**Background**

An integrator of science museum exhibits needs a seated humanoid robot that plays a real grand piano in front of visitors. It fits each robot to one customer's hall, piano, tune list and touchscreen console. We expect to sell three a year.

**Goals**

- Two five-fingered hands play the keys, and visitors can see the keys go down.
- Chords can be played over at least 25 white keys. Melodies can also use at least 15 black keys.
- One note repeats 6 times a second. Both hands together keep up 10 notes a second through an eight-hour day.
- A hand moves one octave in 0.5 s.
- Parts and shop labour cost at most 25,000 euros per robot.

**Constraints**

- Piano: white keys at a pitch of 23.5 mm, with a dip of 10 mm and heads 50 mm long. Black keys stand 12 mm higher. A key needs 0.6 N. White keys stand 730 mm above the floor on the piano's castors, or 760 mm on castor cups. Nothing may be fixed to the piano.
- Site: the robot rolls through a 900 mm doorway and weighs at most 100 kg. The hall offers one 220 V single-phase socket, with 600 W for the robot, and no other services.
- Safety: the robot stands behind a barrier. Someone who gets past it may lean on a wrist with 100 N without breaking anything. Stop buttons on the robot and on the console must take the power off both arms and all fingers. The hands must never strike each other while driven.
- Maker: a small metalworking shop that builds exhibits, with one welder and one fitter. At three a year it can pay for jigs and simple patterns, but not for hard tooling.

# The design

**What the keyboard asks**

An octave is 7 × 23.5 = 165 mm. A raised fingertip must pass over the black keys, so it rests 15 mm above the white ones. It then falls 15 + 10 = 25 mm to play. The structural case is 100 N down on a wrist.

**One moving joint per arm**

| Question | Chosen | Alternative at the brief's limits | Why it loses |
|---|---|---|---|
| Moving a hand | rigid arm on an upright axis in the chest | driven shoulder with a level axis | holds 100 N × 0.45 m + 15 N m of arm weight = 60 N m, and needs a brake |
| | | carriages on a rail | 25 keys need 588 mm of span; the rail hides the keys, and the arms need free joints to follow |
| Working a finger | small air cylinder | solenoid | pulls least at the start of its stroke, where the finger must accelerate |
| | | geared servo | ten gear trains wear at 6 strokes a second |
| Torso skin | formed ABS | hand-laid laminate | hours of labour on every shell |

Weight cannot turn an upright axis, so one motor per arm is enough and no brake is needed.

**Playing on an arc**

The tips run about 628 mm from their axes, which stand 310 mm apart. At 200 mm off its axis a tip has fallen back 628 − √(628² − 200²) = 33 mm, and it draws back about 8 mm more as it presses. If the farthest tip starts 46 mm in from the keys' fronts, 5 mm of key remains. The hands then span 310 + 400 = 710 mm, or 30 white keys with chords.

For black keys the robot stands closer, with that tip 80 mm in. At 150 mm off the axis the tip is still 62 mm in, past the white heads. That span of 610 mm holds 18 black keys, but only a note or two sounds at a time. The integrator therefore sets each robot for one kind of tune.

**Swing drive**

An octave is 15° of swing. In 0.5 s that needs 60°/s at the peak and 4.2 rad/s². With 5 kg taken at 0.45 m the inertia is about 1 kg m², so the torque is about 4 N m. A 200 W servo motor through a 30:1 planetary reducer gives 0.64 × 30 × 0.9 = 17 N m. The drive limits the peak to the reducer's 40 N m and the speed to 105°/s.

The wrist lies 453 mm from the axis. A 100 N lean gives 45 N m of tilt, and the arm adds about 15. The reducer's output bearing takes 110 N m, so the arm needs no second bearing.

The hands touch when their inward angles add up to 30°. Each arm has zone sensors at 0° and 7° inward, wired to a safety relay. With one arm against its buffer at 23°, the other has 7° left and runs on for an estimated 6.5°.

**Arm and spine**

Each arm is one stainless weldment: link plate, two balls, 25.4 × 1.5 mm core tubes, and 70 mm sleeves that give it its bulk. At the shoulder the bare core tube sees 60,000 / 636 = 94 MPa. The link plate is 7.94 mm thick. The lean and the arm's weight twist its 52 mm neck to 3.3 × 60,000 / (52 × 7.94²) = 60 MPa.

Below the chest a 40 × 80 × 4 mm column stands on the cabinet's tube frame. Four 16 mm rods carry the motor plate above it and leave room for cables and air tubes to spread to both drives.

**Outriggers**

Someone who gets past the barrier may also push. IEC 61010-1 would ask the robot to withstand a fifth of its weight at the top of its head, from every side: 0.2 × 93 × 9.81 = 182 N. With feet under the cabinet's walls, roughly 120 to 140 N on the shoulders would lift the rear. So a 40 × 20 mm aluminium bar lies on each side wall's flange, under the flange bolts, and carries a levelling foot at either end. The feet stand 640 mm apart lengthwise and 716 mm across.

The weight acts 50 to 75 mm ahead of the column, at least 305 mm from the line through any two neighbouring feet. With the robot raised by 40 mm its head reaches 1,373 mm, and tipping it takes 912 × 305 / 1,373 = 203 N. The masses are rough, so the first robot is to be pulled at the head. With 600 N on one front foot, 233 mm ahead of its bolt, the bar sees 140,000 / 2,067 = 68 MPa.

**Fingers at the keys' pitch**

Each finger is a seesaw, 29.5 mm to the roller at its tail and 82 mm to the tip. A cylinder of 8 mm bore and 10 mm stroke lifts the tail. At 4 bar it gives 50 mm² × 0.4 = 20 N, and at least 14 N after its own spring. With a key fully down the levers shrink to 26 and 74 mm, and the finger's return spring pushes back with about 7 N at 17 mm. That leaves (14 × 26 − 7 × 17) / 74 = 3.3 N at the tip before friction. I count on 2.9 N against the key's 0.6 N. The tip falls 28 mm, 3 mm more than it needs.

Each hand adjusts ±12 mm in height and ±4 mm in reach, and each tip ±3 mm. Levelling feet add up to 40 mm of lift. Keys from 715 to 785 mm are covered.

**Air without an air line**

A note takes about 25 ml of free air, most of it to fill its long tube. The compressor gives 20 l/min, or 333 ml/s: 13 notes a second. The 6 l receiver stores 6 × 2.5 = 15 l between 4.5 and 7 bar, which is 600 notes. Condensate dries in a heated tray, since the hall has no drain.

**Pieces for three robots a year**

| Pieces | Material | Process | What it asks of the shape |
|---|---|---|---|
| Base, seat and waist plates, castor pads | S235 | laser cut, tapped | flat, stock gauges |
| Frame, column | S235 tube | sawn, welded | square cuts |
| Cabinet skin, door | stainless 304 | laser cut; door and side walls folded | one gauge, 1.21 mm |
| Arms, leg tubes and rings | stainless 304 | sawn, turned, laser cut, TIG welded | sockets and spigots that locate in jigs |
| Motor plate | 6061-T6 | laser cut, bored | both reducer seats in one set-up |
| Outriggers | 6061-T6 flat bar | sawn, drilled, tapped | stock section, the same left and right |
| Fingers, cylinder blocks, spring bars | 6061-T6 | milled | plain blocks and flat profiles |
| Bushes, rollers | acetal | turned | replaceable |
| Finger shafts | stainless 420 | turned, hardened, ground | plain, with two clip grooves |
| Chest, back | ABS | vacuum formed | open halves with draft |
| Head, abdomen, caps, hand covers, feet | PA12 | sintered in nylon powder | hollow, bosses included |

Motors, reducers, drives, cylinders, valves, compressor, switchgear, castors and the hollow leg balls are bought.

**Cables, tubes and wet air**

A backplate divides the cabinet: compressor, receiver and filter in front, switchgear behind it toward the service door. Motor cables rise through the column and are tied to the rods, which take their weight off the plugs. Ten 4 mm air tubes rise the same way, arch over to the swing axes and run inside the arms. They show only in the open shoulders and as loops under the hands.

**Assembly and service**

1. Weld the frame; fit castors, tray, compressor, wired backplate and receiver.
2. Lower the welded hood; bolt the outriggers on its flanges and screw in the levelling feet; fit door and front panel.
3. Bolt on the spine, then the motor plate with both drives.
4. Draw the tubes through each arm before screwing it to its reducer; add the hands.
5. Fit abdomen, legs, back, chest and head.
6. Place the robot at the piano, level it, set hands and tips, and teach each key's angle.

The hand's clamp, lift and reach screws are reached from outside, with the hand over the keys.

**Check against the brief**

| Target | Verdict |
|---|---|
| 25 white keys with chords | met: 30 |
| 15 black keys | met only in part: 18, in the closer position, which gives up the chords; the buyer must say whether one kind of tune per robot will do |
| 6 repeats a second | to be tested: 10 mm at 160 mm/s each way allows 8, before valve and tube delays, for which 167 − 125 = 42 ms remain; if they take longer, the valve bank must move nearer the hands |
| 10 notes a second, all day | 13 by air supply; endurance to be tested |
| Octave in 0.5 s | met: 4 N m needed, 17 rated |
| Keys at 730 and 760 mm | met: 715 to 785 |
| 0.6 N per key, through a dip of 10 mm | met: 2.9 N at the tip, with 3 mm of travel to spare |
| Keys in view | met: no rail or cover stands before the keyboard |
| Nothing fixed to the piano | met |
| 900 mm doorway | met: 789 mm over levelling feet and floor hatch, arms straight ahead |
| 100 kg | first estimated at 80; the pieces add up to about 93; to be weighed |
| 220 V, 600 W | to be tested: compressor and 24 V supply take up to 400 with the supply's losses, leaving 200 for short arm moves |
| 100 N on a wrist | met by calculation: 60 of 110 N m at the bearing, 94 MPa in the core tube against a yield of 205, 60 MPa of shear in the link plate against 118 |
| Stop buttons | the relay cuts drive torque and compressor power and vents the finger air; to be proved on the first robot |
| Hands never strike | to be tested: the margin is half a degree, before the buffer's give and the sensors' tolerance; the drives' limit of 105°/s must come down until the measured run-on leaves room for both (an octave needs 60°/s) |
| 25,000 euros | not costed; served by one motor per arm, formed and sintered skins, stock gauges; parts and shop hours must be priced before release |

Some weak spots are still open. The barrier is essential, since it keeps hands out of the open shoulders. But someone may get past it, so before release a flexible gaiter must close each shoulder opening round its arm: a need that I missed. Its cut, folds and fixings have to be worked out and tried, so that it follows 46° of swing, from buffer to buffer, never jams between arm and buffers, and lets the chest come off. The model doesn't have it. With the power off, nothing keeps the two hands apart; a way to tie the arms for transport and service has yet to be designed. The tail rollers are wearing parts.

design.py (build123d, millimetres) builds the pieces and their assembly, and ends with product, the parts list, where each made piece names the folder of its shop programs. Its other words: bodies: what moves as one, the first standing still; joins: how the copies of a body hold; joints: a tree, each at 0 in the pose drawn; couples: gears, screws, belts and cables; followers: pushed along until they touch; springs: their two ends; cables: drawn only; order: each copy with the way it comes from, and how far; show: about six seconds of the product at work; yearly: how many are made in a year; spec: the ratings, loads, sizes and flows of such a product; drives: what moves each axis; tools: tool points with their payload; tolerances: datums, sizes and fits that matter, by piece. Part 1 of 4:

FILE: design.py
"""Seated piano-playing humanoid: two arms that swing on servo drives, ten fingers worked by air. It faces -x; its left side is -y."""
import math
from functools import cache

from build123d import *


UP, DOWN = (Align.CENTER, Align.CENTER, Align.MIN), (Align.CENTER, Align.CENTER, Align.MAX)
SIDES = (-1, 1)  # left, right
X, Y, Z = Vector(1, 0, 0), Vector(0, 1, 0), Vector(0, 0, 1)
PITCH = {3: 0.5, 4: 0.7, 5: 0.8, 6: 1, 8: 1.25, 10: 1.5}
CLEAR = {3: 3.4, 4: 4.5, 5: 5.5, 6: 6.6, 8: 9, 10: 11}
SKIN_T, SHEET_T, PLATE_T, LINK_T, DECK_T, DISC_T = 1.21, 3.04, 4.76, 7.94, 9.53, 12.7  # stock gauges
LEAD_IN, WASHERS = 0.5, {4: (12, 1), 5: (10, 1), 8: (24, 2), 10: (20, 2)}  # ISO 7093; M5, M10: ISO 7089


def grid(dx, dy, x=0, y=0):
    return [(x + i * dx / 2, y + j * dy / 2) for j in SIDES for i in SIDES]


def polar(r, angle):
    return r * math.cos(math.radians(angle)), r * math.sin(math.radians(angle))


def ring(d, count, start=0):
    return [polar(d / 2, start + k * 360 / count) for k in range(count)]


def facing(at, way, x=None):
    """A place whose z points that way."""
    return Location(Plane(at, z_dir=way) if x is None else Plane(at, x, way))


# ---------------------------------------------------------------- sizes

# Cabinet
SEAT, CAB_X, CAB_L, CAB_W, CAB_R = 460, 4, 460, 620, 15
FRONT, REAR = CAB_X - CAB_L / 2, CAB_X + CAB_L / 2
CASTOR_H, CASTOR_PLATE, CASTOR_HOLES, CASTOR_WHEEL, CASTOR_TRAIL = 42, 60, 48, 32, 16
CASTOR_PLATE_T, CASTOR_CROWN, CASTOR_PIN = 2, 7, 10  # the fork turns this far under the pad, 1.7 below its screws' heads
CASTORS, PAD = grid(380, 570, CAB_X), 70
FLOOR = CASTOR_H + LINK_T + PLATE_T  # top of the base plate
OUTRIGGER_X, OUTRIGGER = -65, (680, 40, 20)  # a bar on each side wall's flange, centred under the robot's weight
JACKS, JACK_LIFT = grid(640, 716, OUTRIGGER_X), 40  # levelling feet at the outriggers' ends, where it takes about 203 N at the head to tip the robot; they raise it for a piano on castor cups
BASE_W, FLANGE_BOLTS, FLANGE_BEND, FLANGE_RELIEF = 756, grid(312, 716, CAB_X), 1.5, 3  # each side wall ends in a flange that is bolted to the base plate
WALL_H = SEAT - SKIN_T - FLOOR
PANEL_W = 570
MAT, MAT_AT = (310, 340, 20), (-45, 250)  # damps a side wall and the compressor's noise
HATCH, HATCH_AT, HATCH_HOLE, HATCH_HOLE_AT = (170, 295), (28, -258), (56, 130), (70, -200)
HATCH_SCREWS = grid(146, 90, HATCH_AT[0], HATCH_HOLE_AT[1])
DOOR_W, DOOR_H, DOOR_Z, DOOR_LIP, DOOR_GAP, DOOR_BEND = 496, 326, 256, 14, 2, 1.5
HINGE_X, HINGE_Y, HINGE_ZS, HINGE_L = REAR + 5.5, DOOR_W / 2 + DOOR_GAP / 2, (146, 366), 30
LOCK_Y, BUTTON_Z, BUTTON_YS, LAMP_Y, BUTTON_D = -212, 186, (-75, -20, 90, 145, 200), 35, 19
LOCK_L, LOCK_FLATS = 25, 16
KEEPER, BUMPER_AT, BUMPER_D = (28, 56), (4, 15), 15  # the cam turns behind the keeper, whose bumper presses the door back
SWITCH_X, MAGNET_X, SWITCH_Y = REAR - 11.5, REAR - 9, -170  # the door switch hangs under the end rail, and its magnet faces it from under the door's top lip
STOP_X, STOP_Z, STOP_D = 140, 385, 22  # the fitter's stop button, on the far side; the attendant's is on the console
FAN, FAN_T, FAN_HOLES, FANS = 92, 25, 82.5, [(s * 160, 315) for s in SIDES]  # 92 mm fans in the front
GLAND, GLAND_D, SOCKET, SOCKET_D = (-232, 90), 16, (232, 90), 16

# Frame of square tube
TUBE, TUBE_WALL = 30, 2
RIVET_HOLE, RIVET_HEAD, CLINCH_HOLE = 6, 1, 5.4  # M4 rivet nuts in the posts, M4 clinch nuts in the backplate
FRAME_TOP = SEAT - SKIN_T
POST_H, FRAME_L = WALL_H - TUBE, CAB_L - 2 * (SKIN_T + RIVET_HEAD)
POSTS = grid(FRAME_L - TUBE, PANEL_W - TUBE, CAB_X)
MID_X, MID_Y, BEARER_Y = 14, 235, 65
POST_SCREW_ZS = (95, 375)
SEAT_PLATE = (170, 2 * BEARER_Y - TUBE)

# Equipment in the cabinet (places on the backplate are y and z): the backplate parts what is wet, in front of it, from the switchgear behind it
BACKPLATE_X, BACKPLATE, BACKPLATE_Z = MID_X + TUBE / 2 + RIVET_HEAD + SHEET_T, (500, 320), 235
COMPRESSOR_AT, COMPRESSOR_FEET, MOUNT_D, MOUNT_H = (-118, -125), (110, 120), 20, 25
TANK_AT, TANK_FEET, TANK_FOOT_T, TANK_D, TANK_L, TANK_Z, TANK_PORT_Y = (-100, 137), (84, 200), 8, 180, 290, 145, 75
TRAY_AT, TRAY, TRAY_SCREWS = (-74, TANK_AT[1]), (200, 130, 25), grid(160, 144)  # the condensate evaporates under the receiver, in the draught to the fans
VENT, VENT_PITCH = (70, 6), 14  # air comes in under the drives and the compressor, and leaves by both fans
VENTS = [(78, k * VENT_PITCH) for k in range(17)] + [(COMPRESSOR_AT[0], COMPRESSOR_AT[1] + k * VENT_PITCH) for k in range(-3, 4)]
CLIP_H, CORD_Y, LOOM_Y, FEED_CLIP_XS = 9, -205, 222, (62, 0)
BANK_AT, BANK_SCREWS, BANK_PITCH = (-120, 350), [(-90, -14), (90, -14)], 16
DUMP_AT, DUMP_SCREWS = (22, 350), [(-16, -12), (16, -12)]
REGULATOR_AT, REGULATOR_SCREWS = (120, DUMP_AT[1]), [(-17, 30), (17, 30)]
AIR_WAY_AT, AIR_WAY_D = (66, DUMP_AT[1]), 16
DRAIN_AT, DRAIN_SCREWS, DRAIN_TIMER = (165, 106), [(-28, 13), (28, 13)], 36  # its ports are on the wet side; its coil and timer stand through the backplate, toward the door
DRIVES_AT, DRIVE_SCREWS = [(152, 240), (200, 240)], [(0, -82), (0, 82)]
SUPPLY_AT, SUPPLY_SCREWS = (50, 235), grid(105, 77)
BOARD_AT, BOARD, BOARD_T, BOARD_LIFT = (-130, 248), (160, 100), 1.6, 10
BOARD_SCREWS = grid(BOARD[0] - 10, BOARD[1] - 10)
BOARD_PLUGS = {"power": (-62, -42), "console": (-38, -42), "limits": (8, -42), "panel": (52, -42), "valves": (-36, 42), "left drive": (22, 42), "right drive": (50, 42)}
RAIL_AT, RAIL_L, RAIL_SCREWS = (-95, 130), 250, [(-117, 0), (117, 0)]
BREAKER_Y, TERMINALS_Y, CONTACTOR_Y, RELAY_Y, PUMP_RELAY_Y = -186, -140, -88, -50, -16

# Spine
COLUMN_X, COLUMN_Y, COLUMN_WALL, CABLE_SLOT = 40, 80, 4, (30, 68)
SPINE_FOOT, SPINE_BOLTS = (150, 90), grid(116, 56)
WAIST_Z, WAIST_PLATE, DECK_TOP = 760, (120, 130), 1012
DECK_Z, DECK, DECK_R = DECK_TOP - DECK_T, (120, 404), 45
RODS, ROD_D = grid(96, 96), 16
ROD_L = DECK_Z - WAIST_Z - DECK_T
TUBE_WAY_Y, TUBE_WAY_D, TIE_Z, TIE_REACH = 48, 24, 818, 11.1
EDGE_Y = 30
FIXING_SCREWS = [(s * EDGE_Y, z + DECK_T / 2) for z in (WAIST_Z, DECK_Z) for s in SIDES]
CHEST_SCREWS = [(0, z + DECK_T / 2) for z in (WAIST_Z, DECK_Z)]  # at the bottom of the furrow
CHEST_POSTS = [(s * y, z) for y, (_, z) in zip((45, 88), CHEST_SCREWS) for s in SIDES]  # they bear on the edges of both plates
BACK_POSTS = grid(160, 150, 0, 885)
FIXING_W = 190

# Swing drive: 60 mm servo motor (50 pilot, 70 circle, 14 shaft) on a size 64 flange reducer (ISO 9409-1-31.5-7-M5)
AXIS_Y, RATIO, SWING, POSE = 155, 30, 20, -11
REDUCER_PILOT, REDUCER_FLANGE, REDUCER_FLANGE_T, REDUCER_SCREWS, REDUCER_L, OUTPUT_Z = 64, 86, 4, ring(79, 8, 22.5), 76, 19.5
OUTPUT_DOWEL, *OUTPUT_SCREWS = ring(31.5, 8)
DOWEL_D, DOWEL_L, DOWEL_OUT, DOWEL_PRESS = 5, 18, 5, 0.03  # an h8 pin, pressed into the output flange on the bench; its ends slip into the H7 holes of reducer and link plate
OUTPUT_PILOT, FLANGE_D, HUB_SCREW = 20, 56, Vector(10.5, 3, -63)
MOTOR, MOTOR_L, MOTOR_PILOT, MOTOR_SHAFT, MOTOR_SCREWS = 60, 100, 50, 14, ring(70, 4, 45)
LINK_Z = 1028
FLANGE_T = LINK_Z - DECK_Z - OUTPUT_Z
TAIL_L, TAIL_W, SENSOR_R, SENSOR_GAP = 85, 22, 56, 0.8
BUFFER_D, BUFFER_BORE, BUFFER_H, BUFFER_FOOT, BUFFER_R = 24, 13, 20, 9, 76  # the ring stands 5 above the tail and 7 below it, so the tail meets only rubber
TRIP, OVERRUN = 1.5, 3  # degrees past the range at which the tail covers a limit sensor, and meets a buffer
BUFFER_ANGLE = SWING + OVERRUN + math.degrees(math.asin((TAIL_W + BUFFER_D) / 2 / BUFFER_R))
SENSOR_ANGLE = SWING + TRIP + math.degrees(math.asin(TAIL_W / 2 / SENSOR_R))
BUFFERS, SENSORS = ([(k * polar(r, a)[1], s * (AXIS_Y - polar(r, a)[0])) for s in SIDES for k in SIDES] for r, a in ((BUFFER_R, BUFFER_ANGLE), (SENSOR_R, SENSOR_ANGLE)))
# Either hand may cross the middle of the keyboard, but not both: they would touch when their inward angles add up to 30 degrees. Each tail covers one zone sensor from 0 degrees inward,
# and a second from 7. The safety relay stops the drives, whatever the controller does, when one arm is past its second and the other past its first.
# The drives limit their own speed to 105 degrees a second, from which an arm runs on for 6.5 degrees.
ZONES = [(0, 50), (7, 70)]  # angle, radius
ZONE_PLACES = [polar(r, angle + math.degrees(math.asin(TAIL_W / 2 / r))) for angle, r in ZONES]
ZONE_SENSORS = [(x, s * (AXIS_Y - y)) for s in SIDES for y, x in ZONE_PLACES]

# Arm
CRANK, SHOULDER_Z, UPPER_ARM, UPPER_DROP, FOREARM, FORE_DROP, FORE_IN = 130, 980, 280, 39, 250, 6.5, 20
ARM_BALL, STEM_D, STEM_BLEND, STEM_PILOT, STEM_FLATS, ARM_BORE, SOCKET_FLOOR = 52, 30, 10, 27, 24, 20, 8
ARM_CORE, CORE_WALL, ARM_SLEEVE, SLEEVE_WALL = 25.4, 1.5, 70, 1.2
ARM_SOCKET = ARM_CORE + 0.1
ARM_RING_AT, ARM_RING_L, WRIST_NECK = 27, 14, 13
LINK_NECK = 52
UPPER_WAY = Vector(-math.cos(math.radians(UPPER_DROP)), 0, -math.sin(math.radians(UPPER_DROP)))
FORE_WAY = {s: Vector(-polar(polar(1, FORE_DROP)[0], FORE_IN)[0], -s * polar(polar(1, FORE_DROP)[0], FORE_IN)[1], -polar(1, FORE_DROP)[1]) for s in SIDES}
WRIST = Y * CRANK + UPPER_WAY * UPPER_ARM + FORE_WAY[1] * FOREARM  # from the swing axis
HAND_OUT = round(math.degrees(math.atan2(WRIST.Y, -WRIST.X)), 1)  # the hand points away from that axis, so that its five tips run on one arc
HAND_WAY = {s: Vector(-polar(1, HAND_OUT)[0], s * polar(1, HAND_OUT)[1], 0) for s in SIDES}
ELBOW_BEND, WRIST_MITRE = UPPER_WAY.get_angle(FORE_WAY[1]), HAND_WAY[1].get_angle(FORE_WAY[1])

# Shoulder cap: rows of distance from the swing axis, half width, height, fullness
CAP_ROWS = [(96, 38, 61, 2.1), (112, 37, 60, 2.1), (132, 34, 55, 2), (150, 26, 49, 1.9), (160, 20, 44, 1.8)]
CAP_WALL, CAP_SCREWS = 2.5, [(103, s * 30.5) for s in SIDES]

# Keyboard: the white keys' tops, pitch and force, and how far the black keys stand above them; mm and N
KEY_TOP, KEY_PITCH, KEY_FORCE, BLACK_KEY = 730, 23.5, 0.6, 12
KEY_GAP = BLACK_KEY + 3  # a raised tip passes over the black keys; it can fall 28, which leaves 3 to spare when a white key is 10 down

# Hand, from the middle of the wrist plate's back
FINGER_YS = [k * KEY_PITCH for k in range(-2, 3)]
WRIST_PLATE, WRIST_T, WRIST_HOLE, WRIST_SCREW_ZS, LIFT_Y = (64, 32), DISC_T, 22, (-6, 6), 15.5
WRIST_SET, TIP_SET = 12, 3  # the lift screw sets a hand, and its thread sets each tip, this far up or down: keys at 715 to 745, and to 785 on the levelling feet
REACH_SET = 4  # a hand slides this far forward or back in the slots of its fork, once the robot stands on its feet
HAND_FLOOR, HAND_W = -30, 5 * KEY_PITCH
BRACKET_W, BRACKET_T, BRACKET_BEND, BRACKET_REACH, BRACKET_WAY_X, BRACKET_WAY_D = WRIST_PLATE[0] + 0.2, SHEET_T, 3.2, -51.5, -24, 16
BRACKET_CHEEK = [(3, HAND_FLOOR + BRACKET_BEND, 0), (3, 25, 5), (-16, 25, 5), (-31, -2, 10), (-31, HAND_FLOOR + BRACKET_BEND, 0)]
BLOCK_X, BLOCK_L, BLOCK_H, BLOCK_SCREWS = -55, 36, 14, [(-42, s * 18) for s in SIDES]
CYLINDER_X, CYLINDER_BORE, CYLINDER_NOSE, NOSE_L, STROKE, ROD_TOP, BARB_Z = -64, 8, 12, 15, 10, -11, -52
PIVOT_X, PIVOT_Z, PIVOT_D, SHAFT_D, CLIP_GROOVE, CLIP_T = -92, -10, 5, 4.98, 4, 0.7  # the pivot lies low, so that the tip drags little on the key
FINGER_W, FINGER_L, FINGER_EDGE, FINGER_BORE, FINGER_END, TIP_D = 12, 82, 2, 8, 5, 9
ROLLER_X, ROLLER_D, ROLLER_W, ROLLER_SLOT, ROLLER_PIN = 29.5, 12, 5.2, 5.56, 3  # a roller in the finger's forked tail runs on the flat end of the rod
ROLLER_Z, SLOT_X, NOSE_Z = ROD_TOP + ROLLER_D / 2 - PIVOT_Z, ROLLER_X - ROLLER_D / 2 - 0.5, 0
FINGER_LINE = [(ROLLER_X + 5, ROLLER_Z - 6.5, 5), (ROLLER_X + 5, ROLLER_Z + 5.5, 5), (16, 16, 20), (1, 26, 15), (-38, 31, 70), (-FINGER_L, 26, 14), (-FINGER_L - 7, 15, 6), (-FINGER_L - 7, FINGER_END, 2.5),
               (7 - FINGER_L, FINGER_END, 2.5), (8 - FINGER_L, 15, 5), (-44, 20, 30), (-30, 14, 8), (-24.5, NOSE_Z, 2.5), (-9, NOSE_Z, 5), (-6, -8, 5), (6, -8, 5), (12, ROLLER_Z, 5)]  # corners with their radii, from the pivot
WRIST_Z = round(SHOULDER_Z + UPPER_WAY.Z * UPPER_ARM + FORE_WAY[1].Z * FOREARM, 1)
TIP_L = WRIST_Z + PIVOT_Z + FINGER_END - KEY_TOP - KEY_GAP
FINGER_SWING = 21.5  # to the spring bar, which stops it; the cylinder gives 20.5
SPRING_X, SPRING_D, SPRING_WIRE, SPRING_COILS, SPRING_FREE, SPRING_POCKET = -17, 6, 0.55, 12, 26, 3
BAR_X, BAR_L, BAR_H, BAR_POCKET = PIVOT_X + SPRING_X - 1, 16, 11.5, 8.5
SPRING_FOOT = HAND_FLOOR + BAR_H - BAR_POCKET
SPRING_FITTED = PIVOT_Z + NOSE_Z + SPRING_POCKET - SPRING_FOOT
CHEEK_SCREWS = [(x + k * apart, HAND_FLOOR + high / 2) for x, apart, high in ((BLOCK_X + 7.5, 5.5, BLOCK_H), (BAR_X, 4, BAR_H)) for k in SIDES]
CHEEK_LINE = [(-22, -16, 3), (-22, 14, 4), (-84, 14, 10), (-94, 16, 8), (-108, 10, 10), (-120, -14, 10), (-120, HAND_FLOOR, 4), (-100, HAND_FLOOR, 4), (-96, -19, 6), (-78, -15, 6), (-73, HAND_FLOOR, 3), (-34, HAND_FLOOR, 3)]
COVER_SCREWS, COVER_WALL = [(-30, -5), (-42, -5)], 2.5
COVER_ROWS = [(-100, 27), (-70, 32), (-34, 33), (9, 32)]  # x, height of the crown
COVER_SKIRT = [(-103, 21), (-88, 12), (-68, -6), (-48, -12), (-19, -12), (-19, 27), (12, 27), (12, -30), (-103, -30)]

# Pelvis
DRUM_Z, DRUM_R, RIBS, RIB_PITCH, RIB_W, RIB_DEPTH = 574, 80, 5, 35, 20, 12
DRUM_HALF = (RIBS - 1) * RIB_PITCH / 2 + RIB_W / 2
DRUM_SCREWS = [(s * RIB_PITCH / 2, 0) for s in SIDES]
HIP_BAR, HIP_BAR_Z, DISC_Y = 20, 617, 110
HIP_BAR_X = (COLUMN_X + HIP_BAR) / 2
DISC_Z, DISC_R, DISC_FOOT, DISC_EDGE, DISC_DROP = 558, 82, 80, 4, 97
WINDOW_R, WINDOW_INNER_R, WINDOW_INNER_Z, WINDOW_BOSS_R = 56, 41, 577, 42

# Leg
HIP_Y, HIP_Z, THIGH, THIGH_RISE, SHIN, SHIN_LEAN, LEG_BALL, BALL_WALL = 184, 519, 330, 2, 555, 36.5, 90, 2.5
STUB_D, STUB_BORE, STUB_FLOOR, STUB_PILOT, STUB_SCREWS = 50, 44, 14, 16, ring(32, 4, 45)
THIGH_CORE, THIGH_SLEEVE, THIGH_RING_AT, THIGH_RING_L = 48.3, 100, 44, 23
SHIN_CORE, SHIN_SLEEVE, SHIN_RING_AT, SHIN_RING_L, ANKLE_T = 38.1, 88.9, 98, 9, 3
THIGH_WAY = Vector(-polar(1, THIGH_RISE)[0], 0, polar(1, THIGH_RISE)[1])
SHIN_WAY = Vector(-polar(1, SHIN_LEAN)[1], 0, -polar(1, SHIN_LEAN)[0])
FOOT_W, FOOT_T, FOOT_WEB, TOE, TOE_R, TOE_RISE, TOE_OUT, ANKLE_PILOT = 96, 38, 12, 150, 36, 28, 90, 30
INSTEP = [(47, 0), (85, 17), (122, TOE_RISE), (TOE + 2, 16)]

# Torso: rows of height, chest, back, half width, fullness, and the depth of the furrow down breastbone and spine
TORSO_ROWS = [(652, -30, 30, 52, 2.6, 0), (665, -41, 41, 68, 2.6, 0), (685, -58, 57, 102, 2.5, 0), (710, -78, 77, 146, 2.4, 1), (735, -94, 97, 184, 2.5, 4), (760, -106, 109, 191, 2.5, 7),
              (810, -120, 124, 197, 2.5, 11), (870, -130, 131, 201, 2.6, 15), (930, -136, 126, 207, 2.7, 18), (975, -139, 131, 216, 2.8, 19), (1015, -139, 132, 228, 2.9, 18),
              (1045, -127, 121, 234, 3, 14), (1068, -99, 94, 227, 2.9, 6), (1082, -70, 66, 196, 2.6, 1), (1091, -44, 42, 110, 2.2, 0), (1097, -24, 24, 32, 2, 0), (1106, -17, 17, 17.5, 2, 0), (1118, -16.5, 16.5, 17, 2, 0)]
FURROW_HALF = 55
TORSO_BOTTOM, TORSO_TOP, TORSO_WALL, TORSO_DRAFT, TORSO_SEAM, GLUE_GAP = 663, 1104, 2.8, 0.05, 0.8, 0.1
OPENING_Y, OPENING_SILL, OPENING_R = 215, 1012, 12
STRIP_ZS, STRIP_T = (745, 1005), 3  # a strip in each flank of the back laps under the chest
ACCESS_D, WAIST_HOLES = 9, [(s * 137, 717) for s in SIDES]

HEAD_ROWS = [(1097, -66, -50, 10, 2.2), (1103, -76, -39, 22, 2.2), (1125, -82, -20, 38, 2.3), (1150, -81, 2, 50, 2.3), (1173, -82, 40, 58, 2.3), (1192, -85, 76, 65, 2.3),
             (1215, -87, 99, 73, 2.3), (1250, -87, 109, 76, 2.3), (1275, -81, 100, 70, 2.3), (1300, -66, 83, 57, 2.3), (1317, -47, 60, 40, 2.2), (1326, -14, 28, 16, 2)]
HEAD_ROOM_ROWS = [(1101, -64, -51, 8, 2.2), (1106, -73, -41, 19, 2.2), (1126, -79, -24, 34, 2.3), (1151, -78, -3, 46, 2.3), (1174, -79, 34, 54, 2.3), (1194, -82, 71, 61, 2.3),
                  (1216, -84, 95, 69, 2.3), (1250, -84, 105, 72, 2.3), (1274, -78, 97, 66, 2.3), (1298, -63, 80, 54, 2.3), (1314, -45, 58, 37, 2.2), (1322, -14, 28, 15, 2)]
HEAD_WALL, HEAD_TAPER = 3, 0.16
TEMPLE_X, TEMPLE_Y, TEMPLE_Z, TEMPLE_R = 20, 67, 1230, 420
OCCIPUT, OCCIPUT_SLOPE, PANEL_SHARE, PANEL_SUNK = (107, 1248), 52, 0.8, 1.6  # the skull is cut away below its point, with a sunk panel
JAW_X = -17
JAW_BAR, JAW_BAR_D, PANEL_HOLE = [(-52, 17, 1108), (4, 36, 1143)], 7, 6  # a bar runs from each side of the chin up to the ear
VISOR_LINE = [(-120, 1196), (-60, 1184), (JAW_X, 1177), (4, 1177), (4, 1196), (-42, 1265), (-62, 1273), (-120, 1282)]
FACE_LINE = [(-120, 1080), (JAW_X, 1080), *VISOR_LINE[2::-1]]
CHIN_LINE = [(-120, 1080), (-44, 1080), (-44, 1102), (-60, 1120), (-120, 1130)]
NOSE_ROOT, NOSE_HALF, NOSE_TOP, NOSE_PLAY = -83, 11, 1246, 0.3
NOSE_ROWS = [(1194, 1, 5), (1203, 10, 9), (1218, 13, 9), (1232, 11, 7), (1242, 3, 4)]  # height, how far out, half width
CREST_LINE, CREST_FOOT, CREST_HALF = [(-67, 1317), (-35, 1329), (5, 1333), (55, 1324), (88, 1299), (106, 1265)], [(60, 1270), (-50, 1295), (-60, 1310)], 24
NAPE_X, NAPE_Z, NAPE_HALF = 62, 1140, 44
EAR_X, EAR_Y, EAR_Z, EAR_D, EAR_T, EAR_PIN, LENS_D, LENS_T = 10, 57, 1173, 46, 9, 12, 20, 2
NECK_D, NECK_WALL, NECK_TOP, NECK_SCREW_Z, NECK_SEAT_X, NECK_FLANGE, NECK_SCREWS = 22, 5, 1175, 1158, 20, 50, ring(39, 4, 45)


# ---------------------------------------------------------------- holes

def drilled(at, d, depth, way=-Z, through=True, **more):
    """A hole from at along way. A blind one ends in the drill's point, or flat."""
    return dict(at=Vector(at), way=Vector(way), d=d, depth=depth, through=through, **more)


def tapped(at, d, depth, way=-Z, through=True, pitch=None):
    return drilled(at, d, depth, way, through, pitch=pitch or PITCH[d])


def reamed(at, d, depth, way=-Z):
    return drilled(at, d, depth, way, ream=True, sink=d + 2 * LEAD_IN)


def drill_size(hole):
    return round(hole["d"] - hole["pitch"] + 0.001, 1) if "pitch" in hole else hole["d"]


def drill_depth(hole):
    return hole["depth"] + (3 * hole["pitch"] if "pitch" in hole and not hole["through"] else 0)


def drill(holes):
    """Cuts the holes into the part that is being built."""
    for hole in holes:
        r, depth = drill_size(hole) / 2, drill_depth(hole)
        with Locations(facing(hole["at"], hole["way"])):
            Cylinder(hole["d"] / 2, hole["depth"], align=UP, mode=Mode.SUBTRACT)
            if not hole["through"] and not hole.get("flat"):
                Cylinder(r, depth, align=UP, mode=Mode.SUBTRACT)
                with Locations((0, 0, depth)):
                    Cone(r, 0, 0.6 * r, align=UP, mode=Mode.SUBTRACT)
            if hole.get("sink"):
                Cone(hole["sink"] / 2, 0, hole["sink"] / 2, align=UP, mode=Mode.SUBTRACT)


def threads(holes):
    return [dict(male=False, d=h["d"], pitch=h["pitch"], **{"from": h["at"], "to": h["at"] + h["way"] * h["depth"]}) for h in holes if "pitch" in h]


def stud(d, z0, z1, pitch=None):
    return [dict(male=True, d=d, pitch=pitch or PITCH[d], **{"from": (0, 0, z0), "to": (0, 0, z1)})]


def on(at, points):
    return [(at[0] + x, at[1] + y) for x, y in points]


def outline(corners):
    """A face through corners (x, y, radius)."""
    with BuildSketch() as face:
        Polygon(*[c[:2] for c in corners], align=None)
        for x, y, r in corners:
            if r:
                fillet(face.vertices().sort_by_distance((x, y, 0))[0], r)
    return face.sketch


def revolved(profile, holes=()):
    """A turned piece about z, from its points (radius, z)."""
    with BuildPart() as piece:
        with BuildSketch(Plane.XZ):
            Polygon(*profile, align=None)
        revolve(axis=Axis.Z)
        drill(holes)
    return piece.part


def round_tube(d, wall, length, holes=()):
    with BuildPart() as tube:
        with BuildSketch():
            Circle(d / 2)
            Circle(d / 2 - wall, mode=Mode.SUBTRACT)
        extrude(amount=length)
        drill(holes)
    return tube.part


def box_tube(w, h, wall, length, holes=()):
    with BuildPart() as tube:
        with BuildSketch():
            RectangleRounded(w, h, 1.5 * wall)
            RectangleRounded(w - 2 * wall, h - 2 * wall, 0.5 * wall, mode=Mode.SUBTRACT)
        extrude(amount=length)
        drill(holes)
    return tube.part


# ---------------------------------------------------------------- sculpted skins

def eased(rows, count):
    """Rows at even steps, on curves that pass through the given ones and never overshoot them."""
    steps = [math.hypot(b[0] - a[0], max(abs(v - u) for u, v in zip(a[1:4], b[1:4]))) for a, b in zip(rows, rows[1:])]
    rates = [[(v - u) / h for u, v in zip(a, b)] for a, b, h in zip(rows, rows[1:], steps)]
    slopes = [rates[0], *([2 * p * q / (p + q) if p * q > 0 else 0 for p, q in zip(a, b)] for a, b in zip(rates, rates[1:])), rates[-1]]
    out = []
    for i in range(count):
        s, k = i * sum(steps) / (count - 1), 0
        while k < len(steps) - 1 and s > steps[k]:
            s, k = s - steps[k], k + 1
        t, h = s / steps[k], steps[k]
        out.append([(1 + 2 * t) * (1 - t) ** 2 * a + t * (1 - t) ** 2 * h * p + t * t * (3 - 2 * t) * b + t * t * (t - 1) * h * q
                    for a, b, p, q in zip(rows[k], rows[k + 1], slopes[k], slopes[k + 1])])
    return out


def arch(depth, half, n, lean=0.0, count=20):
    """Points (depth, across) on half a superellipse, from one side over its crown to the other; lean is its draft."""
    out = []
    for k in range(count + 1):
        c, s = math.cos(math.pi * k / count), abs(math.sin(math.pi * k / count))
        r = (abs(c) ** n + s ** n) ** (-1 / n)
        out.append((depth * r * s, (half - lean * abs(depth) * r * s) * r * c))
    return out


def spline(points, closed=False):
    return Edge.make_spline([Vector(p) for p in points], periodic=closed, parameters=list(range(len(points) + closed)))


def lofted(wires):
    return Solid.make_loft(wires)


@cache
def torso_net(side, wall):
    """Points on the chest (-1) or back (1), row by row, a wall's thickness under the paint."""
    net = [[Vector(x - side * furrow * math.exp(-(y / FURROW_HALF) ** 2) * (abs(x) > 1), y, z) for x, y in arch(front if side < 0 else back, half, n, TORSO_DRAFT, 24)]
           for z, front, back, half, n, furrow in eased(TORSO_ROWS, 48)]
    inner = []
    for i, row in enumerate(net):
        inner.append([])
        for j, p in enumerate(row):
            normal = (row[min(j + 1, len(row) - 1)] - row[max(j - 1, 0)]).cross(net[min(i + 1, len(net) - 1)][j] - net[max(i - 1, 0)][j]) * side
            normal = Vector(0 if j in (0, len(row) - 1) else normal.X, normal.Y, 0 if i in (0, len(net) - 1) else normal.Z)
            inner[-1].append(p + normal.normalized() * wall)
    return inner


@cache
def torso_half(side, wall=0.0):
    """The solid half of the torso, or the room in it."""
    return lofted([Wire([spline(row), Edge.make_line(row[-1], row[0])]) for row in torso_net(side, wall)])


SHELL_HOLES = {-1: WAIST_HOLES + CHEST_SCREWS, 1: WAIST_HOLES}


def torso_shell(side):
    with BuildPart() as shell:
        add(lofted([Wire([spline(a), Edge.make_line(a[-1], b[-1]), spline(b[::-1]), Edge.make_line(b[0], a[0])])
                    for a, b in zip(torso_net(side, 0.0), torso_net(side, TORSO_WALL))]))
        split(bisect_by=Plane.XY.offset(TORSO_BOTTOM), keep=Keep.TOP)
        split(bisect_by=Plane.XY.offset(TORSO_TOP), keep=Keep.BOTTOM)
        split(bisect_by=Plane(X * side * TORSO_SEAM / 2, z_dir=X * side), keep=Keep.TOP)
        with BuildSketch(Plane.YZ):  # shoulder openings
            with Locations(*[(s * (OPENING_Y + 50), OPENING_SILL + 60) for s in SIDES]):
                RectangleRounded(100, 120, OPENING_R)
        extrude(amount=200, both=True, mode=Mode.SUBTRACT)
        with BuildSketch(Plane.YZ):
            with Locations(*SHELL_HOLES[side]):
                Circle(ACCESS_D / 2)
        extrude(amount=side * 200, mode=Mode.SUBTRACT)
    return shell.part


def make_chest_shell():
    return torso_shell(-1)


def make_back_shell():
    return torso_shell(1)


def make_seam_strip():
    """Lies on the inside of the right flank, half under each shell; its edges lead the chest in."""
    sections = []
    for chest, back in zip(*(torso_net(side, TORSO_WALL + GLUE_GAP) for side in SIDES)):
        seam, x, y = min(chest[0].Y, back[0].Y), min(-chest[1].X, back[1].X), min(chest[1].Y, back[1].Y)
        z = back[0].Z
        if STRIP_ZS[0] < z < STRIP_ZS[1]:
            half = [(x, y), (x + 4, y - 2), (x + 4, y - STRIP_T - 0.5)]
            sections.append(Wire.make_polygon([(0, seam, z), *[(*p, z) for p in half], *[(-p[0], p[1], z) for p in half[::-1]]]))
    with BuildPart() as strip:
        add(lofted(sections))
    return strip.part


@cache
def head_body(wall=0.0):
    """Skull, face and jaw as one solid, flattened at the temples; with a wall, the room in it."""
    rows = HEAD_ROOM_ROWS if wall else HEAD_ROWS
    rings = []
    for z, front, back, half, n in eased(rows, 26):
        middle = (front + back) / 2
        ring = [(middle + x, y * (1 + HEAD_TAPER * x / (back - front)), z) for x, y in arch(back - middle, half, n, count=10)[:-1] + arch(front - middle, -half, n, count=10)[:-1]]
        rings.append(Wire([spline(ring[5:] + ring[:5], True)]))
    with BuildPart() as head:
        add(lofted(rings))
        for s in SIDES:
            with Locations((TEMPLE_X, s * (TEMPLE_Y - TEMPLE_R), TEMPLE_Z)):
                Sphere(TEMPLE_R - wall, rotation=(0, 0, -s * 90), mode=Mode.INTERSECT)
        out = Vector(polar(1, OCCIPUT_SLOPE)[1], 0, -polar(1, OCCIPUT_SLOPE)[0])
        split(bisect_by=Plane((OCCIPUT[0], 0, OCCIPUT[1]), z_dir=out).offset(-wall), keep=Keep.BOTTOM)
    return head.part


def side_prism(points, half=120):
    with BuildPart() as prism:
        with BuildSketch(Plane.XZ):
            Polygon(*points, align=None)
        extrude(amount=half, both=True)
    return prism.part


@cache
def head_zones():
    """What belongs to the visor, the face and the chin, and the notch for the nose."""
    def nose(play):
        with BuildPart() as bridge:
            with BuildSketch(Plane.YZ.offset(-60)):
                with Locations((0, NOSE_TOP - 45)):
                    SlotOverall(90 + 2 * play, 2 * (NOSE_HALF + play), rotation=90)
            extrude(amount=-60)
        return bridge.part

    notch = nose(NOSE_PLAY)
    with BuildPart() as visor:
        add(side_prism(VISOR_LINE))
        add(notch, mode=Mode.SUBTRACT)
        with Locations((EAR_X, 0, EAR_Z)):
            Cylinder(EAR_D / 2 + 3, 240, rotation=(90, 0, 0), mode=Mode.SUBTRACT)
    return visor.part, side_prism(FACE_LINE) + nose(0), side_prism(CHIN_LINE), notch


def nape(wall):
    with BuildPart() as block:
        with BuildSketch(Plane.XY.offset(NAPE_Z + wall)):
            with Locations(((JAW_X + 1 + NAPE_X) / 2, 0)):
                RectangleRounded(NAPE_X - JAW_X - 1 - 2 * wall, 2 * (NAPE_HALF - wall), 22 - wall)
        extrude(amount=62)
        fillet(block.faces().sort_by(Axis.Z)[0].edges(), 7 - wall)
    return block.part


def make_skull():
    visor, face, _, notch = head_zones()
    flat = head_body().faces().filter_by(GeomType.PLANE).sort_by(SortBy.AREA)[-1]
    panel = scale(flat, PANEL_SHARE, about=flat.center())
    with BuildPart() as crest:
        with BuildSketch(Plane.XZ):
            with BuildLine():
                Spline(*CREST_LINE)
                Polyline(CREST_LINE[-1], *CREST_FOOT, CREST_LINE[0])
            make_face()
        extrude(amount=CREST_HALF, both=True)
        fillet(crest.edges().filter_by(GeomType.BSPLINE), 3)
    with BuildPart() as web:  # braces the neck's socket sideways
        with Locations((0, 0, NAPE_Z)):
            Box(HEAD_WALL, 2 * TEMPLE_Y, NECK_TOP - NAPE_Z, align=UP)
    with BuildPart() as skull:
        add(head_body())
        extrude(panel, -PANEL_SUNK, flat.normal_at(), mode=Mode.SUBTRACT)
        add(crest.part)
        add(nape(0))
        with Locations((EAR_X, 0, EAR_Z)):
            Cylinder(EAR_D / 2 + 1.5, 2 * EAR_Y, rotation=(90, 0, 0))
        for room in (head_body(HEAD_WALL), nape(HEAD_WALL)):
            add(room - web.part, mode=Mode.SUBTRACT)
        add([visor, face, notch], mode=Mode.SUBTRACT)
        drill([drilled(flat.center(), PANEL_HOLE, 2 * HEAD_WALL, -flat.normal_at())])
        with Locations((0, 0, NAPE_Z + 1)):  # socket for the neck
            Cylinder(NECK_D / 2 + 3.5, NECK_TOP - NAPE_Z + 3, align=UP)
        with Locations(Location((0, 0, NECK_SCREW_Z), (0, 90, 0))):
            Cylinder(8, NAPE_X - 1, align=UP)
            Cylinder(2.75, NAPE_X + 5, align=UP, mode=Mode.SUBTRACT)
        with Locations(Location((NECK_SEAT_X, 0, NECK_SCREW_Z), (0, 90, 0))):
            Cylinder(5, NAPE_X, align=UP, mode=Mode.SUBTRACT)
        with Locations((0, 0, NECK_TOP)):
            Cylinder(NECK_D / 2 + 0.15, 70, align=DOWN, mode=Mode.SUBTRACT)
        for s in SIDES:  # seats of the ears
            with Locations(facing((EAR_X, s * EAR_Y, EAR_Z), (0, s, 0))):
                Cylinder(EAR_D / 2 + 1, 20, align=UP, mode=Mode.SUBTRACT)
                Cylinder(EAR_PIN / 2 + 0.1, 30, align=DOWN, mode=Mode.SUBTRACT)
    return skull.part


def make_visor():
    with BuildPart() as visor:
        add(head_body())
        add(head_body(HEAD_WALL), mode=Mode.SUBTRACT)
        add(head_zones()[0], mode=Mode.INTERSECT)
    return visor.part


def make_face_mask():
    _, face, chin, _ = head_zones()
    with BuildPart() as bars:
        for s in SIDES:
            chin_end, ear_end = (Vector(x, s * y, z) for x, y, z in JAW_BAR)
            pin(JAW_BAR_D, chin_end, (ear_end - chin_end).length, ear_end - chin_end)
        split(bisect_by=Plane.XY.offset(NAPE_Z - NOSE_PLAY), keep=Keep.BOTTOM)
    with BuildPart() as mask:
        add(head_body())
        add(lofted([Wire([spline([(NOSE_ROOT + x, y, z) for x, y in arch(-out, half, 2, count=6)[:-1] + arch(4, -half, 2, count=6)[:-1]], True)]) for z, out, half in NOSE_ROWS]))
        add(face, mode=Mode.INTERSECT)
        add(bars.part)
        add(head_body(HEAD_WALL), mode=Mode.SUBTRACT)
        add(chin, mode=Mode.SUBTRACT)
    return mask.part


def make_chin():
    with BuildPart() as chin:
        add(head_body())
        add(head_body(HEAD_WALL), mode=Mode.SUBTRACT)
        add(head_zones()[2], mode=Mode.INTERSECT)
    return chin.part


def vault(rows, foot, count=10):
    """A solid along X through rows (x, half width, height, fullness), flat below at z = foot."""
    arches = [[(x, y, foot + z) for z, y in arch(top - foot, half, n, count=16)] for x, half, top, n in eased(rows, count)]
    return lofted([Wire([spline(a), Edge.make_line(a[-1], a[0])]) for a in arches])


def make_shoulder_cap():
    """x runs out along the link plate from the swing axis; z = 0 is the plate's top."""
    room = [(x - CAP_WALL * (x == CAP_ROWS[-1][0]) - (x == CAP_ROWS[0][0]), half - CAP_WALL - 0.5, top - CAP_WALL - 0.5, n) for x, half, top, n in CAP_ROWS]
    with BuildPart() as cap:
        add(vault(CAP_ROWS, 0))
        add(vault(room, -1), mode=Mode.SUBTRACT)
        with Locations(*CAP_SCREWS):  # bosses for inserts
            Cylinder(5, 10, align=UP)
            Cylinder(2, 7, align=UP, mode=Mode.SUBTRACT)
    return cap.part


def make_foot():
    """The ankle's centre is the origin, the toe points to +x."""
    with BuildPart() as foot:
        with BuildSketch(Plane.XY.offset(-FOOT_T)):
            Circle(FOOT_W / 2)
            with Locations((TOE / 2, 0)):
                Rectangle(TOE, FOOT_W)
        extrude(amount=FOOT_T + TOE_RISE + 5)
        fillet(foot.edges().filter_by(Axis.Z).group_by(Axis.X)[-1], TOE_R)
        with BuildSketch(Plane.XZ):  # instep and toe cap
            with BuildLine():
                Spline(*INSTEP, tangents=((1, 0), (1, -0.8)))
                Polyline(INSTEP[-1], (INSTEP[-1][0], 60), (-60, 60), (-60, 0), INSTEP[0])
            make_face()
        extrude(amount=FOOT_W, both=True, mode=Mode.SUBTRACT)
        fillet(foot.faces().sort_by(Axis.Z)[0].edges(), 8)
        with BuildSketch(Plane.XY.offset(-FOOT_T)):  # pockets in the sole
            with Locations((TOE - 62, 0)):
                RectangleRounded(96, FOOT_W - 26, 20)
            Circle(FOOT_W / 2 - 16)
        extrude(amount=FOOT_T - FOOT_WEB, mode=Mode.SUBTRACT)
        Cylinder(CLEAR[8] / 2, 40, mode=Mode.SUBTRACT)
        Cylinder(ANKLE_PILOT / 2 + 0.15, 3.5, align=DOWN, mode=Mode.SUBTRACT)
    return foot.part


def make_abdomen():
    """Half of the ribbed drum; its axis is y, and it bulges to +x."""
    with BuildPart() as half:
        with BuildSketch():
            with Locations(((DRUM_R - RIB_DEPTH) / 2, 0)):
                Rectangle(DRUM_R - RIB_DEPTH, 2 * DRUM_HALF)
            with Locations((DRUM_R - 15, 0)), GridLocations(0, RIB_PITCH, 1, RIBS):
                RectangleRounded(30, RIB_W, 5)
            with Locations(((DRUM_R - RIB_DEPTH - 3) / 2, 0)):
                Rectangle(DRUM_R - RIB_DEPTH - 3, 2 * DRUM_HALF - 6, mode=Mode.SUBTRACT)
            with Locations((DRUM_R - 15, 0)), GridLocations(0, RIB_PITCH, 1, RIBS):
                RectangleRounded(24, RIB_W - 6, 2, mode=Mode.SUBTRACT)
        revolve(axis=Axis.Y)
        split(bisect_by=Plane.YZ, keep=Keep.TOP)
        Box(COLUMN_X + 1, COLUMN_Y + 1, 3 * DRUM_R, mode=Mode.SUBTRACT)
        with BuildSketch(Plane.YZ.offset(COLUMN_X / 2)):  # posts that bear on the column
            with Locations(*DRUM_SCREWS):
                Circle(6.5)
        extrude(amount=DRUM_R - RIB_DEPTH - COLUMN_X / 2 - 2)
        for y, z in DRUM_SCREWS:
            with Locations(facing((COLUMN_X / 2 + 4, y, z), (1, 0, 0))):
                Cylinder(4.2, DRUM_R, align=UP, mode=Mode.SUBTRACT)
                Cylinder(2.25, 10, mode=Mode.SUBTRACT)
        with Locations((0, 0, HIP_BAR_Z - DRUM_Z)):
            Box(COLUMN_X + 2 * HIP_BAR + 1, 3 * DRUM_HALF, HIP_BAR + 1, mode=Mode.SUBTRACT)
    return half.part


def shell_bracket(side, posts, screws, seat, web):
    """Posts, tied by a frame, that are bonded into a torso shell with epoxy while both stand on the spine."""
    with BuildPart() as bracket:
        with BuildSketch(Plane.YZ.offset(side * seat)):
            with Locations(*dict.fromkeys(posts + screws)):
                Circle(10)
        extrude(amount=side * 90)
        with BuildSketch(Plane.YZ.offset(side * web)):
            for a, b in ((0, 1), (1, 3), (3, 2), (2, 0)):
                SlotCenterPoint((Vector(posts[a]) + Vector(posts[b])) / 2, posts[b], 6)
        extrude(amount=side * 12)
        add(torso_half(side, TORSO_WALL + GLUE_GAP), mode=Mode.INTERSECT)
        for y, z in screws:
            way = X * side
            drill([drilled((side * seat, y, z), 5, 10, way)] if side > 0 else
                  [drilled((side * seat, y, z), CLEAR[4], 6, way), drilled((side * (seat + 6), y, z), ACCESS_D, 90, way)])
    return bracket.part


def make_chest_bracket():
    return shell_bracket(-1, CHEST_POSTS, CHEST_SCREWS, DECK[0] / 2, DECK[0] / 2 + 12)


def make_back_bracket():
    return shell_bracket(1, BACK_POSTS, BACK_POSTS, DECK[0] / 2 + SHEET_T, DECK[0] / 2 + 16)


def make_hand_cover():
    half = HAND_W / 2 + SHEET_T

    def crown(wall):
        with BuildPart() as body:
            for x, top in COVER_ROWS:
                with BuildSketch(Plane.YZ.offset(x)):
                    with Locations((0, top - wall - 35)):
                        RectangleRounded(2 * (half + COVER_WALL - wall), 70, 13 - wall)
            loft()
        return body.part

    outside, room, skirt = crown(0), crown(COVER_WALL), side_prism(COVER_SKIRT)
    with BuildPart() as cover:
        add(outside)
        add([room, skirt], mode=Mode.SUBTRACT)
        with Locations((0, 0, -15)):
            Box(300, 300, 40, align=DOWN, mode=Mode.SUBTRACT)
        with BuildSketch():  # the tail narrows over the wrist
            add(outline([(-99, -80, 0), (-20, -80, 0), (-20, -52, 8), (0, -24, 10), (0, 24, 10), (-20, 52, 8), (-20, 80, 0), (-99, 80, 0)]))
        extrude(amount=60, both=True, mode=Mode.INTERSECT)
        drill([drilled((x, -80, z), CLEAR[3], 160, Y) for x, z in COVER_SCREWS])
    return cover.part


EAR_LINE = [(0, -6), (EAR_PIN / 2 - LEAD_IN, -6), (EAR_PIN / 2, -6 + LEAD_IN), (EAR_PIN / 2, 0), (EAR_D / 2, 0), (EAR_D / 2, 3), (EAR_D / 2 - 3, 6), (17, 6), (15, EAR_T),
            (LENS_D / 2, EAR_T), (LENS_D / 2, EAR_T - LENS_T), (0, EAR_T - LENS_T)]


def make_ear():
    return revolved(EAR_LINE)


def make_ear_lens():
    with BuildPart() as lens:
        Cylinder(LENS_D / 2 - GLUE_GAP, LENS_T, align=UP)
    return lens.part


# ---------------------------------------------------------------- cabinet

BASE_HOLES = [tapped((*p, PLATE_T), 4, PLATE_T) for p in HATCH_SCREWS + on(TRAY_AT, TRAY_SCREWS)]
OUTRIGGER_HOLES = [tapped((x, 0, OUTRIGGER[2]), 10, OUTRIGGER[2]) for x, _ in JACKS[:2]] + [drilled((x, 0, OUTRIGGER[2]), CLEAR[8], OUTRIGGER[2]) for x, _ in FLANGE_BOLTS[:2]]
MOUNTS, TANK_SCREWS = grid(*COMPRESSOR_FEET, *COMPRESSOR_AT), grid(*TANK_FEET, *TANK_AT)
PAD_HOLES = [tapped((*p, LINK_T), 6, LINK_T) for p in grid(CASTOR_HOLES, CASTOR_HOLES)]
POST_HOLES = [drilled((TUBE / 2, 0, z - FLOOR), RIVET_HOLE, TUBE_WALL, -X) for z in POST_SCREW_ZS]
KEEPER_HOLES = [tapped((*BUMPER_AT, DECK_T), 4, DECK_T)]
SEAT_HOLES = [tapped((*p, DECK_T), 10, DECK_T) for p in SPINE_BOLTS]
PANEL_SCREWS = [(s * (PANEL_W - TUBE) / 2, z) for z in POST_SCREW_ZS for s in SIDES]
BACKPLATE_SCREWS = [(s * MID_Y, z) for z in POST_SCREW_ZS for s in SIDES]
DEVICE_SCREWS = on(BANK_AT, BANK_SCREWS) + on(DUMP_AT, DUMP_SCREWS) + [p for at in DRIVES_AT for p in on(at, DRIVE_SCREWS)]
WET_SCREWS = on(DRAIN_AT, DRAIN_SCREWS) + on(REGULATOR_AT, REGULATOR_SCREWS)
CLINCHES = DEVICE_SCREWS + on(RAIL_AT, RAIL_SCREWS)
BACKPLATE_HOLES = [drilled((*p, SHEET_T), CLINCH_HOLE, SHEET_T) for p in CLINCHES + WET_SCREWS] + [tapped((*p, SHEET_T), 3, SHEET_T) for p in on(BOARD_AT, BOARD_SCREWS)]


def make_base_plate():
    with BuildPart() as plate:
        with BuildSketch():
            with Locations((CAB_X, 0)):
                RectangleRounded(CAB_L, BASE_W, CAB_R)
            with Locations(HATCH_HOLE_AT):  # entry for a fixed supply from the floor, blanked by the hatch
                RectangleRounded(*HATCH_HOLE, 10, mode=Mode.SUBTRACT)
            with Locations(*VENTS):
                SlotOverall(*VENT, mode=Mode.SUBTRACT)
            with Locations(*MOUNTS, *TANK_SCREWS):
                Circle(CLEAR[6] / 2, mode=Mode.SUBTRACT)
            with Locations(*FLANGE_BOLTS):
                Circle(CLEAR[8] / 2, mode=Mode.SUBTRACT)
        extrude(amount=PLATE_T)
        drill(BASE_HOLES)
    return plate.part


def make_floor_hatch():
    with BuildPart() as hatch:
        with BuildSketch():
            with Locations(HATCH_AT):
                RectangleRounded(*HATCH, 4)
            with Locations(*HATCH_SCREWS):
                Circle(CLEAR[4] / 2, mode=Mode.SUBTRACT)
        extrude(amount=SHEET_T)
    return hatch.part


def make_castor_pad():
    with BuildPart() as pad:
        with BuildSketch():
            RectangleRounded(PAD, PAD, 6)
        extrude(amount=LINK_T)
        drill(PAD_HOLES)
    return pad.part


def make_frame_post():
    return box_tube(TUBE, TUBE, TUBE_WALL, POST_H, POST_HOLES)


def make_end_rail():
    return box_tube(TUBE, TUBE, TUBE_WALL, PANEL_W)


def make_bearer():
    return box_tube(TUBE, TUBE, TUBE_WALL, FRAME_L - 2 * TUBE)


def make_door_keeper():
    with BuildPart() as keeper:
        with BuildSketch() as blank:
            Rectangle(*KEEPER)
            fillet(blank.vertices().group_by(Axis.X)[-1], 5)
        extrude(amount=DECK_T)
        drill(KEEPER_HOLES)
    return keeper.part


def make_seat_plate():
    with BuildPart() as plate:
        with BuildSketch():
            RectangleRounded(*SEAT_PLATE, 3)
            RectangleRounded(*CABLE_SLOT, 8, mode=Mode.SUBTRACT)
        extrude(amount=DECK_T)
        drill(SEAT_HOLES)
    return plate.part

def make_cabinet_top():
    with BuildPart() as top:
        with BuildSketch():
            with Locations((CAB_X, 0)):
                RectangleRounded(CAB_L, CAB_W, CAB_R)
            RectangleRounded(CABLE_SLOT[0] + 4, CABLE_SLOT[1] + 4, 10, mode=Mode.SUBTRACT)
            with Locations(*SPINE_BOLTS):
                Circle(CLEAR[10] / 2 + 1, mode=Mode.SUBTRACT)
        extrude(amount=SKIN_T)
    return top.part


FOLD_HALF, FOLD_H = CAB_L / 2 - CAB_R - FLANGE_RELIEF, FLANGE_BEND + SKIN_T


def side_flange():
    """x along the cabinet, y out from the wall."""
    out, root = (BASE_W - CAB_W) / 2, FLANGE_BEND + FLANGE_RELIEF
    half = [(FOLD_HALF, FLANGE_BEND, 0), (FOLD_HALF, root, 0), (CAB_L / 2, root, 2), (CAB_L / 2, out, CAB_R)]
    with BuildSketch() as flange:
        add(outline(half + [(-x, y, r) for x, y, r in half[::-1]]))
        with Locations(*[(x - CAB_X, y - CAB_W / 2) for x, y in FLANGE_BOLTS[2:]]):
            Circle(CLEAR[8] / 2 + 1, mode=Mode.SUBTRACT)
    return flange.sketch


def cabinet_side(holes):
    """Outside on z = 0, the corners roll up and the flange folds down; x along the cabinet, y upright."""
    flange = side_flange()
    with BuildPart() as side:
        with BuildSketch(Plane.XZ):
            with Locations((0, CAB_W / 2)):
                RectangleRounded(CAB_L, CAB_W, CAB_R)
                RectangleRounded(CAB_L - 2 * SKIN_T, CAB_W - 2 * SKIN_T, CAB_R - SKIN_T, mode=Mode.SUBTRACT)
            Rectangle(2 * CAB_L, CAB_W - PANEL_W, mode=Mode.INTERSECT)
        extrude(amount=-WALL_H)
        Box(2 * (FOLD_HALF + FLANGE_RELIEF), 2 * FOLD_H, 4 * SKIN_T, mode=Mode.SUBTRACT)
        with BuildSketch(Plane.YZ), Locations((FOLD_H, -FLANGE_BEND)):
            Circle(FOLD_H)
            Circle(FLANGE_BEND, mode=Mode.SUBTRACT)
            Rectangle(FOLD_H, FOLD_H, align=(Align.MAX, Align.MIN), mode=Mode.INTERSECT)
        extrude(amount=FOLD_HALF, both=True)
        extrude(Plane((0, 0, 0), X, Y) * flange, SKIN_T, Y)
        drill(holes)
    return side.part


STOP_HOLE = drilled((STOP_X - CAB_X, STOP_Z - FLOOR, SKIN_T), STOP_D + 0.3, SKIN_T)


def make_left_side():
    return cabinet_side([])


def make_right_side():
    return cabinet_side([STOP_HOLE])


def make_outrigger():
    """Lies along the robot's x; a levelling foot is screwed into either end."""
    length, width, high = OUTRIGGER
    with BuildPart() as bar:
        with BuildSketch():
            with Locations((OUTRIGGER_X, 0)):
                RectangleRounded(length, width, 8)
        extrude(amount=high)
        drill(OUTRIGGER_HOLES)
    return bar.part


def panel_blank(play):
    with BuildSketch() as blank:
        with Locations((0, FLOOR + WALL_H / 2)):
            Rectangle(PANEL_W - play, WALL_H - play)
        with Locations(*PANEL_SCREWS):
            Circle(CLEAR[4] / 2 + 0.5, mode=Mode.SUBTRACT)
    return blank.sketch


def make_rear_panel():
    with BuildPart() as panel:
        with BuildSketch():
            add(panel_blank(0))
            with Locations((0, DOOR_Z)):
                RectangleRounded(DOOR_W + 2 * DOOR_GAP, DOOR_H + 2 * DOOR_GAP, 2, mode=Mode.SUBTRACT)
        extrude(amount=SKIN_T)
    return panel.part


def make_front_panel():
    with BuildPart() as panel:
        with BuildSketch():
            add(panel_blank(1.5))
            with Locations(*FANS):
                Circle(FAN / 2 - 2, mode=Mode.SUBTRACT)
                with GridLocations(FAN_HOLES, FAN_HOLES, 2, 2):
                    Circle(CLEAR[4] / 2, mode=Mode.SUBTRACT)
            for at, d in ((GLAND, GLAND_D), (SOCKET, SOCKET_D)):
                with Locations(at):
                    Circle(d / 2 + 0.15, mode=Mode.SUBTRACT)
        extrude(amount=SKIN_T)
    return panel.part


DOOR_RELIEF = DOOR_BEND + SKIN_T + 1


def door_holes():
    """Round for buttons and lamp; with two flats for the lock, whose barrel must not turn."""
    with BuildSketch() as holes:
        with Locations((-LOCK_Y, 0)):
            Circle(BUTTON_D / 2 + 0.1)
            Rectangle(2 * BUTTON_D, LOCK_FLATS + 0.2, mode=Mode.INTERSECT)
        with Locations(*[(-y, BUTTON_Z - DOOR_Z) for y in (*BUTTON_YS, LAMP_Y)]):
            Circle(BUTTON_D / 2 + 0.1)
    return holes.sketch


def make_door():
    """A pan: outside on z = 0, four lips up, corners relieved."""
    with BuildPart() as door:
        for plane, span, length in ((Plane.XZ, DOOR_W, DOOR_H), (Plane.YZ, DOOR_H, DOOR_W)):
            with BuildSketch(plane):
                with Locations((0, 50)):
                    RectangleRounded(span, 100, DOOR_BEND + SKIN_T)
                    RectangleRounded(span - 2 * SKIN_T, 100 - 2 * SKIN_T, DOOR_BEND, mode=Mode.SUBTRACT)
                Rectangle(2 * span, 2 * DOOR_LIP, mode=Mode.INTERSECT)
            extrude(amount=length / 2 - DOOR_RELIEF, both=True)
        extrude(door_holes(), amount=SKIN_T, dir=Z, mode=Mode.SUBTRACT)
    return door.part


def make_backplate():
    with BuildPart() as plate:
        with BuildSketch():
            with Locations((0, BACKPLATE_Z)):
                RectangleRounded(*BACKPLATE, 6)
            with Locations(*BACKPLATE_SCREWS):
                Circle(CLEAR[4] / 2 + 0.5, mode=Mode.SUBTRACT)
            with Locations(*on(SUPPLY_AT, SUPPLY_SCREWS)):
                Circle(CLEAR[3] / 2 + 0.1, mode=Mode.SUBTRACT)
            with Locations(AIR_WAY_AT):
                Circle(AIR_WAY_D / 2, mode=Mode.SUBTRACT)
            with Locations(DRAIN_AT):
                RectangleRounded(DRAIN_TIMER + 2, DRAIN_TIMER + 2, 2, mode=Mode.SUBTRACT)
        extrude(amount=SHEET_T)
        drill(BACKPLATE_HOLES)
    return plate.part


def make_control_board():
    with BuildPart() as board:
        with BuildSketch():
            Rectangle(*BOARD)
            with Locations(*BOARD_SCREWS):
                Circle(1.6, mode=Mode.SUBTRACT)
        extrude(amount=BOARD_T)
    return board.part


# ---------------------------------------------------------------- spine

COLUMN_L = WAIST_Z - SEAT - DECK_T
COLUMN_HOLES = [tapped((k * COLUMN_X / 2, y, DRUM_Z + z - SEAT - DECK_T), 4, COLUMN_WALL, -X * k) for k in SIDES for y, z in DRUM_SCREWS]
HIP_BAR_HOLES = [tapped((0, 0, s * DISC_Y), 6, 16, -Z * s, False) for s in SIDES]
EDGE_HOLES = [tapped((k * DECK[0] / 2, y, DECK_T / 2), 4, 10, -X * k, False) for k, y in ((-1, 0), (1, -EDGE_Y), (1, EDGE_Y))]
ROD_HOLES = [tapped((0, 0, z), 8, 16, way, False) for z, way in ((ROD_L, -Z), (0, Z))]
ROD_LINE = [(0, 0), (ROD_D / 2 - LEAD_IN, 0), (ROD_D / 2, LEAD_IN), (ROD_D / 2, ROD_L - LEAD_IN), (ROD_D / 2 - LEAD_IN, ROD_L), (0, ROD_L)]
AXES = [(0, s * AXIS_Y) for s in SIDES]
DECK_BORES = [reamed((*p, 0), REDUCER_PILOT, DECK_T, Z) for p in AXES]
DECK_HOLES = ([tapped((*p, 0), 4, DECK_T, Z) for at in AXES for p in on(at, REDUCER_SCREWS)] + [drilled((*p, 0), CLEAR[8], DECK_T, Z) for p in RODS]
              + [tapped((*p, 0), 4, DECK_T, Z) for p in NECK_SCREWS] + [tapped((*p, 0), 8, DECK_T, Z) for p in BUFFERS] + [tapped((*p, 0), 8, DECK_T, Z, pitch=1) for p in SENSORS + ZONE_SENSORS])
NECK_L = NECK_TOP - DECK_TOP - PLATE_T
NECK_HOLES = [tapped((NECK_D / 2, 0, NECK_SCREW_Z - DECK_TOP - PLATE_T), 5, NECK_WALL + 1, -X)]


def make_spine_foot():
    with BuildPart() as foot:
        with BuildSketch() as blank:
            Rectangle(*SPINE_FOOT)
            chamfer(blank.vertices(), 8)
            RectangleRounded(*CABLE_SLOT, 8, mode=Mode.SUBTRACT)
            with Locations(*SPINE_BOLTS):
                Circle(CLEAR[10] / 2, mode=Mode.SUBTRACT)
        extrude(amount=DECK_T)
    return foot.part


def make_spine_column():
    return box_tube(COLUMN_X, COLUMN_Y, COLUMN_WALL, COLUMN_L, COLUMN_HOLES)


def make_hip_bar():
    with BuildPart() as bar:
        Box(HIP_BAR, HIP_BAR, 2 * DISC_Y)
        drill(HIP_BAR_HOLES)
    return bar.part


def make_waist_plate():
    with BuildPart() as plate:
        with BuildSketch():
            RectangleRounded(*WAIST_PLATE, 10)
            RectangleRounded(*CABLE_SLOT, 8, mode=Mode.SUBTRACT)
            with Locations(*RODS):
                Circle(CLEAR[8] / 2, mode=Mode.SUBTRACT)
        extrude(amount=DECK_T)
        drill(EDGE_HOLES)
    return plate.part


def make_spine_rod():
    return revolved(ROD_LINE, ROD_HOLES)


def make_motor_plate():
    with BuildPart() as plate:
        with BuildSketch():
            RectangleRounded(*DECK, DECK_R)
            with GridLocations(0, 2 * TUBE_WAY_Y, 1, 2):
                Circle(TUBE_WAY_D / 2, mode=Mode.SUBTRACT)
        extrude(amount=DECK_T)
        drill(DECK_BORES + DECK_HOLES + EDGE_HOLES)
    return plate.part


POST_TOP = BUFFER_FOOT + BUFFER_H
POST_LINE = [(4.25, 0), (10, 0), (10, BUFFER_FOOT), (BUFFER_BORE / 2, BUFFER_FOOT), (BUFFER_BORE / 2, POST_TOP - LEAD_IN), (BUFFER_BORE / 2 - LEAD_IN, POST_TOP), (4.25, POST_TOP)]
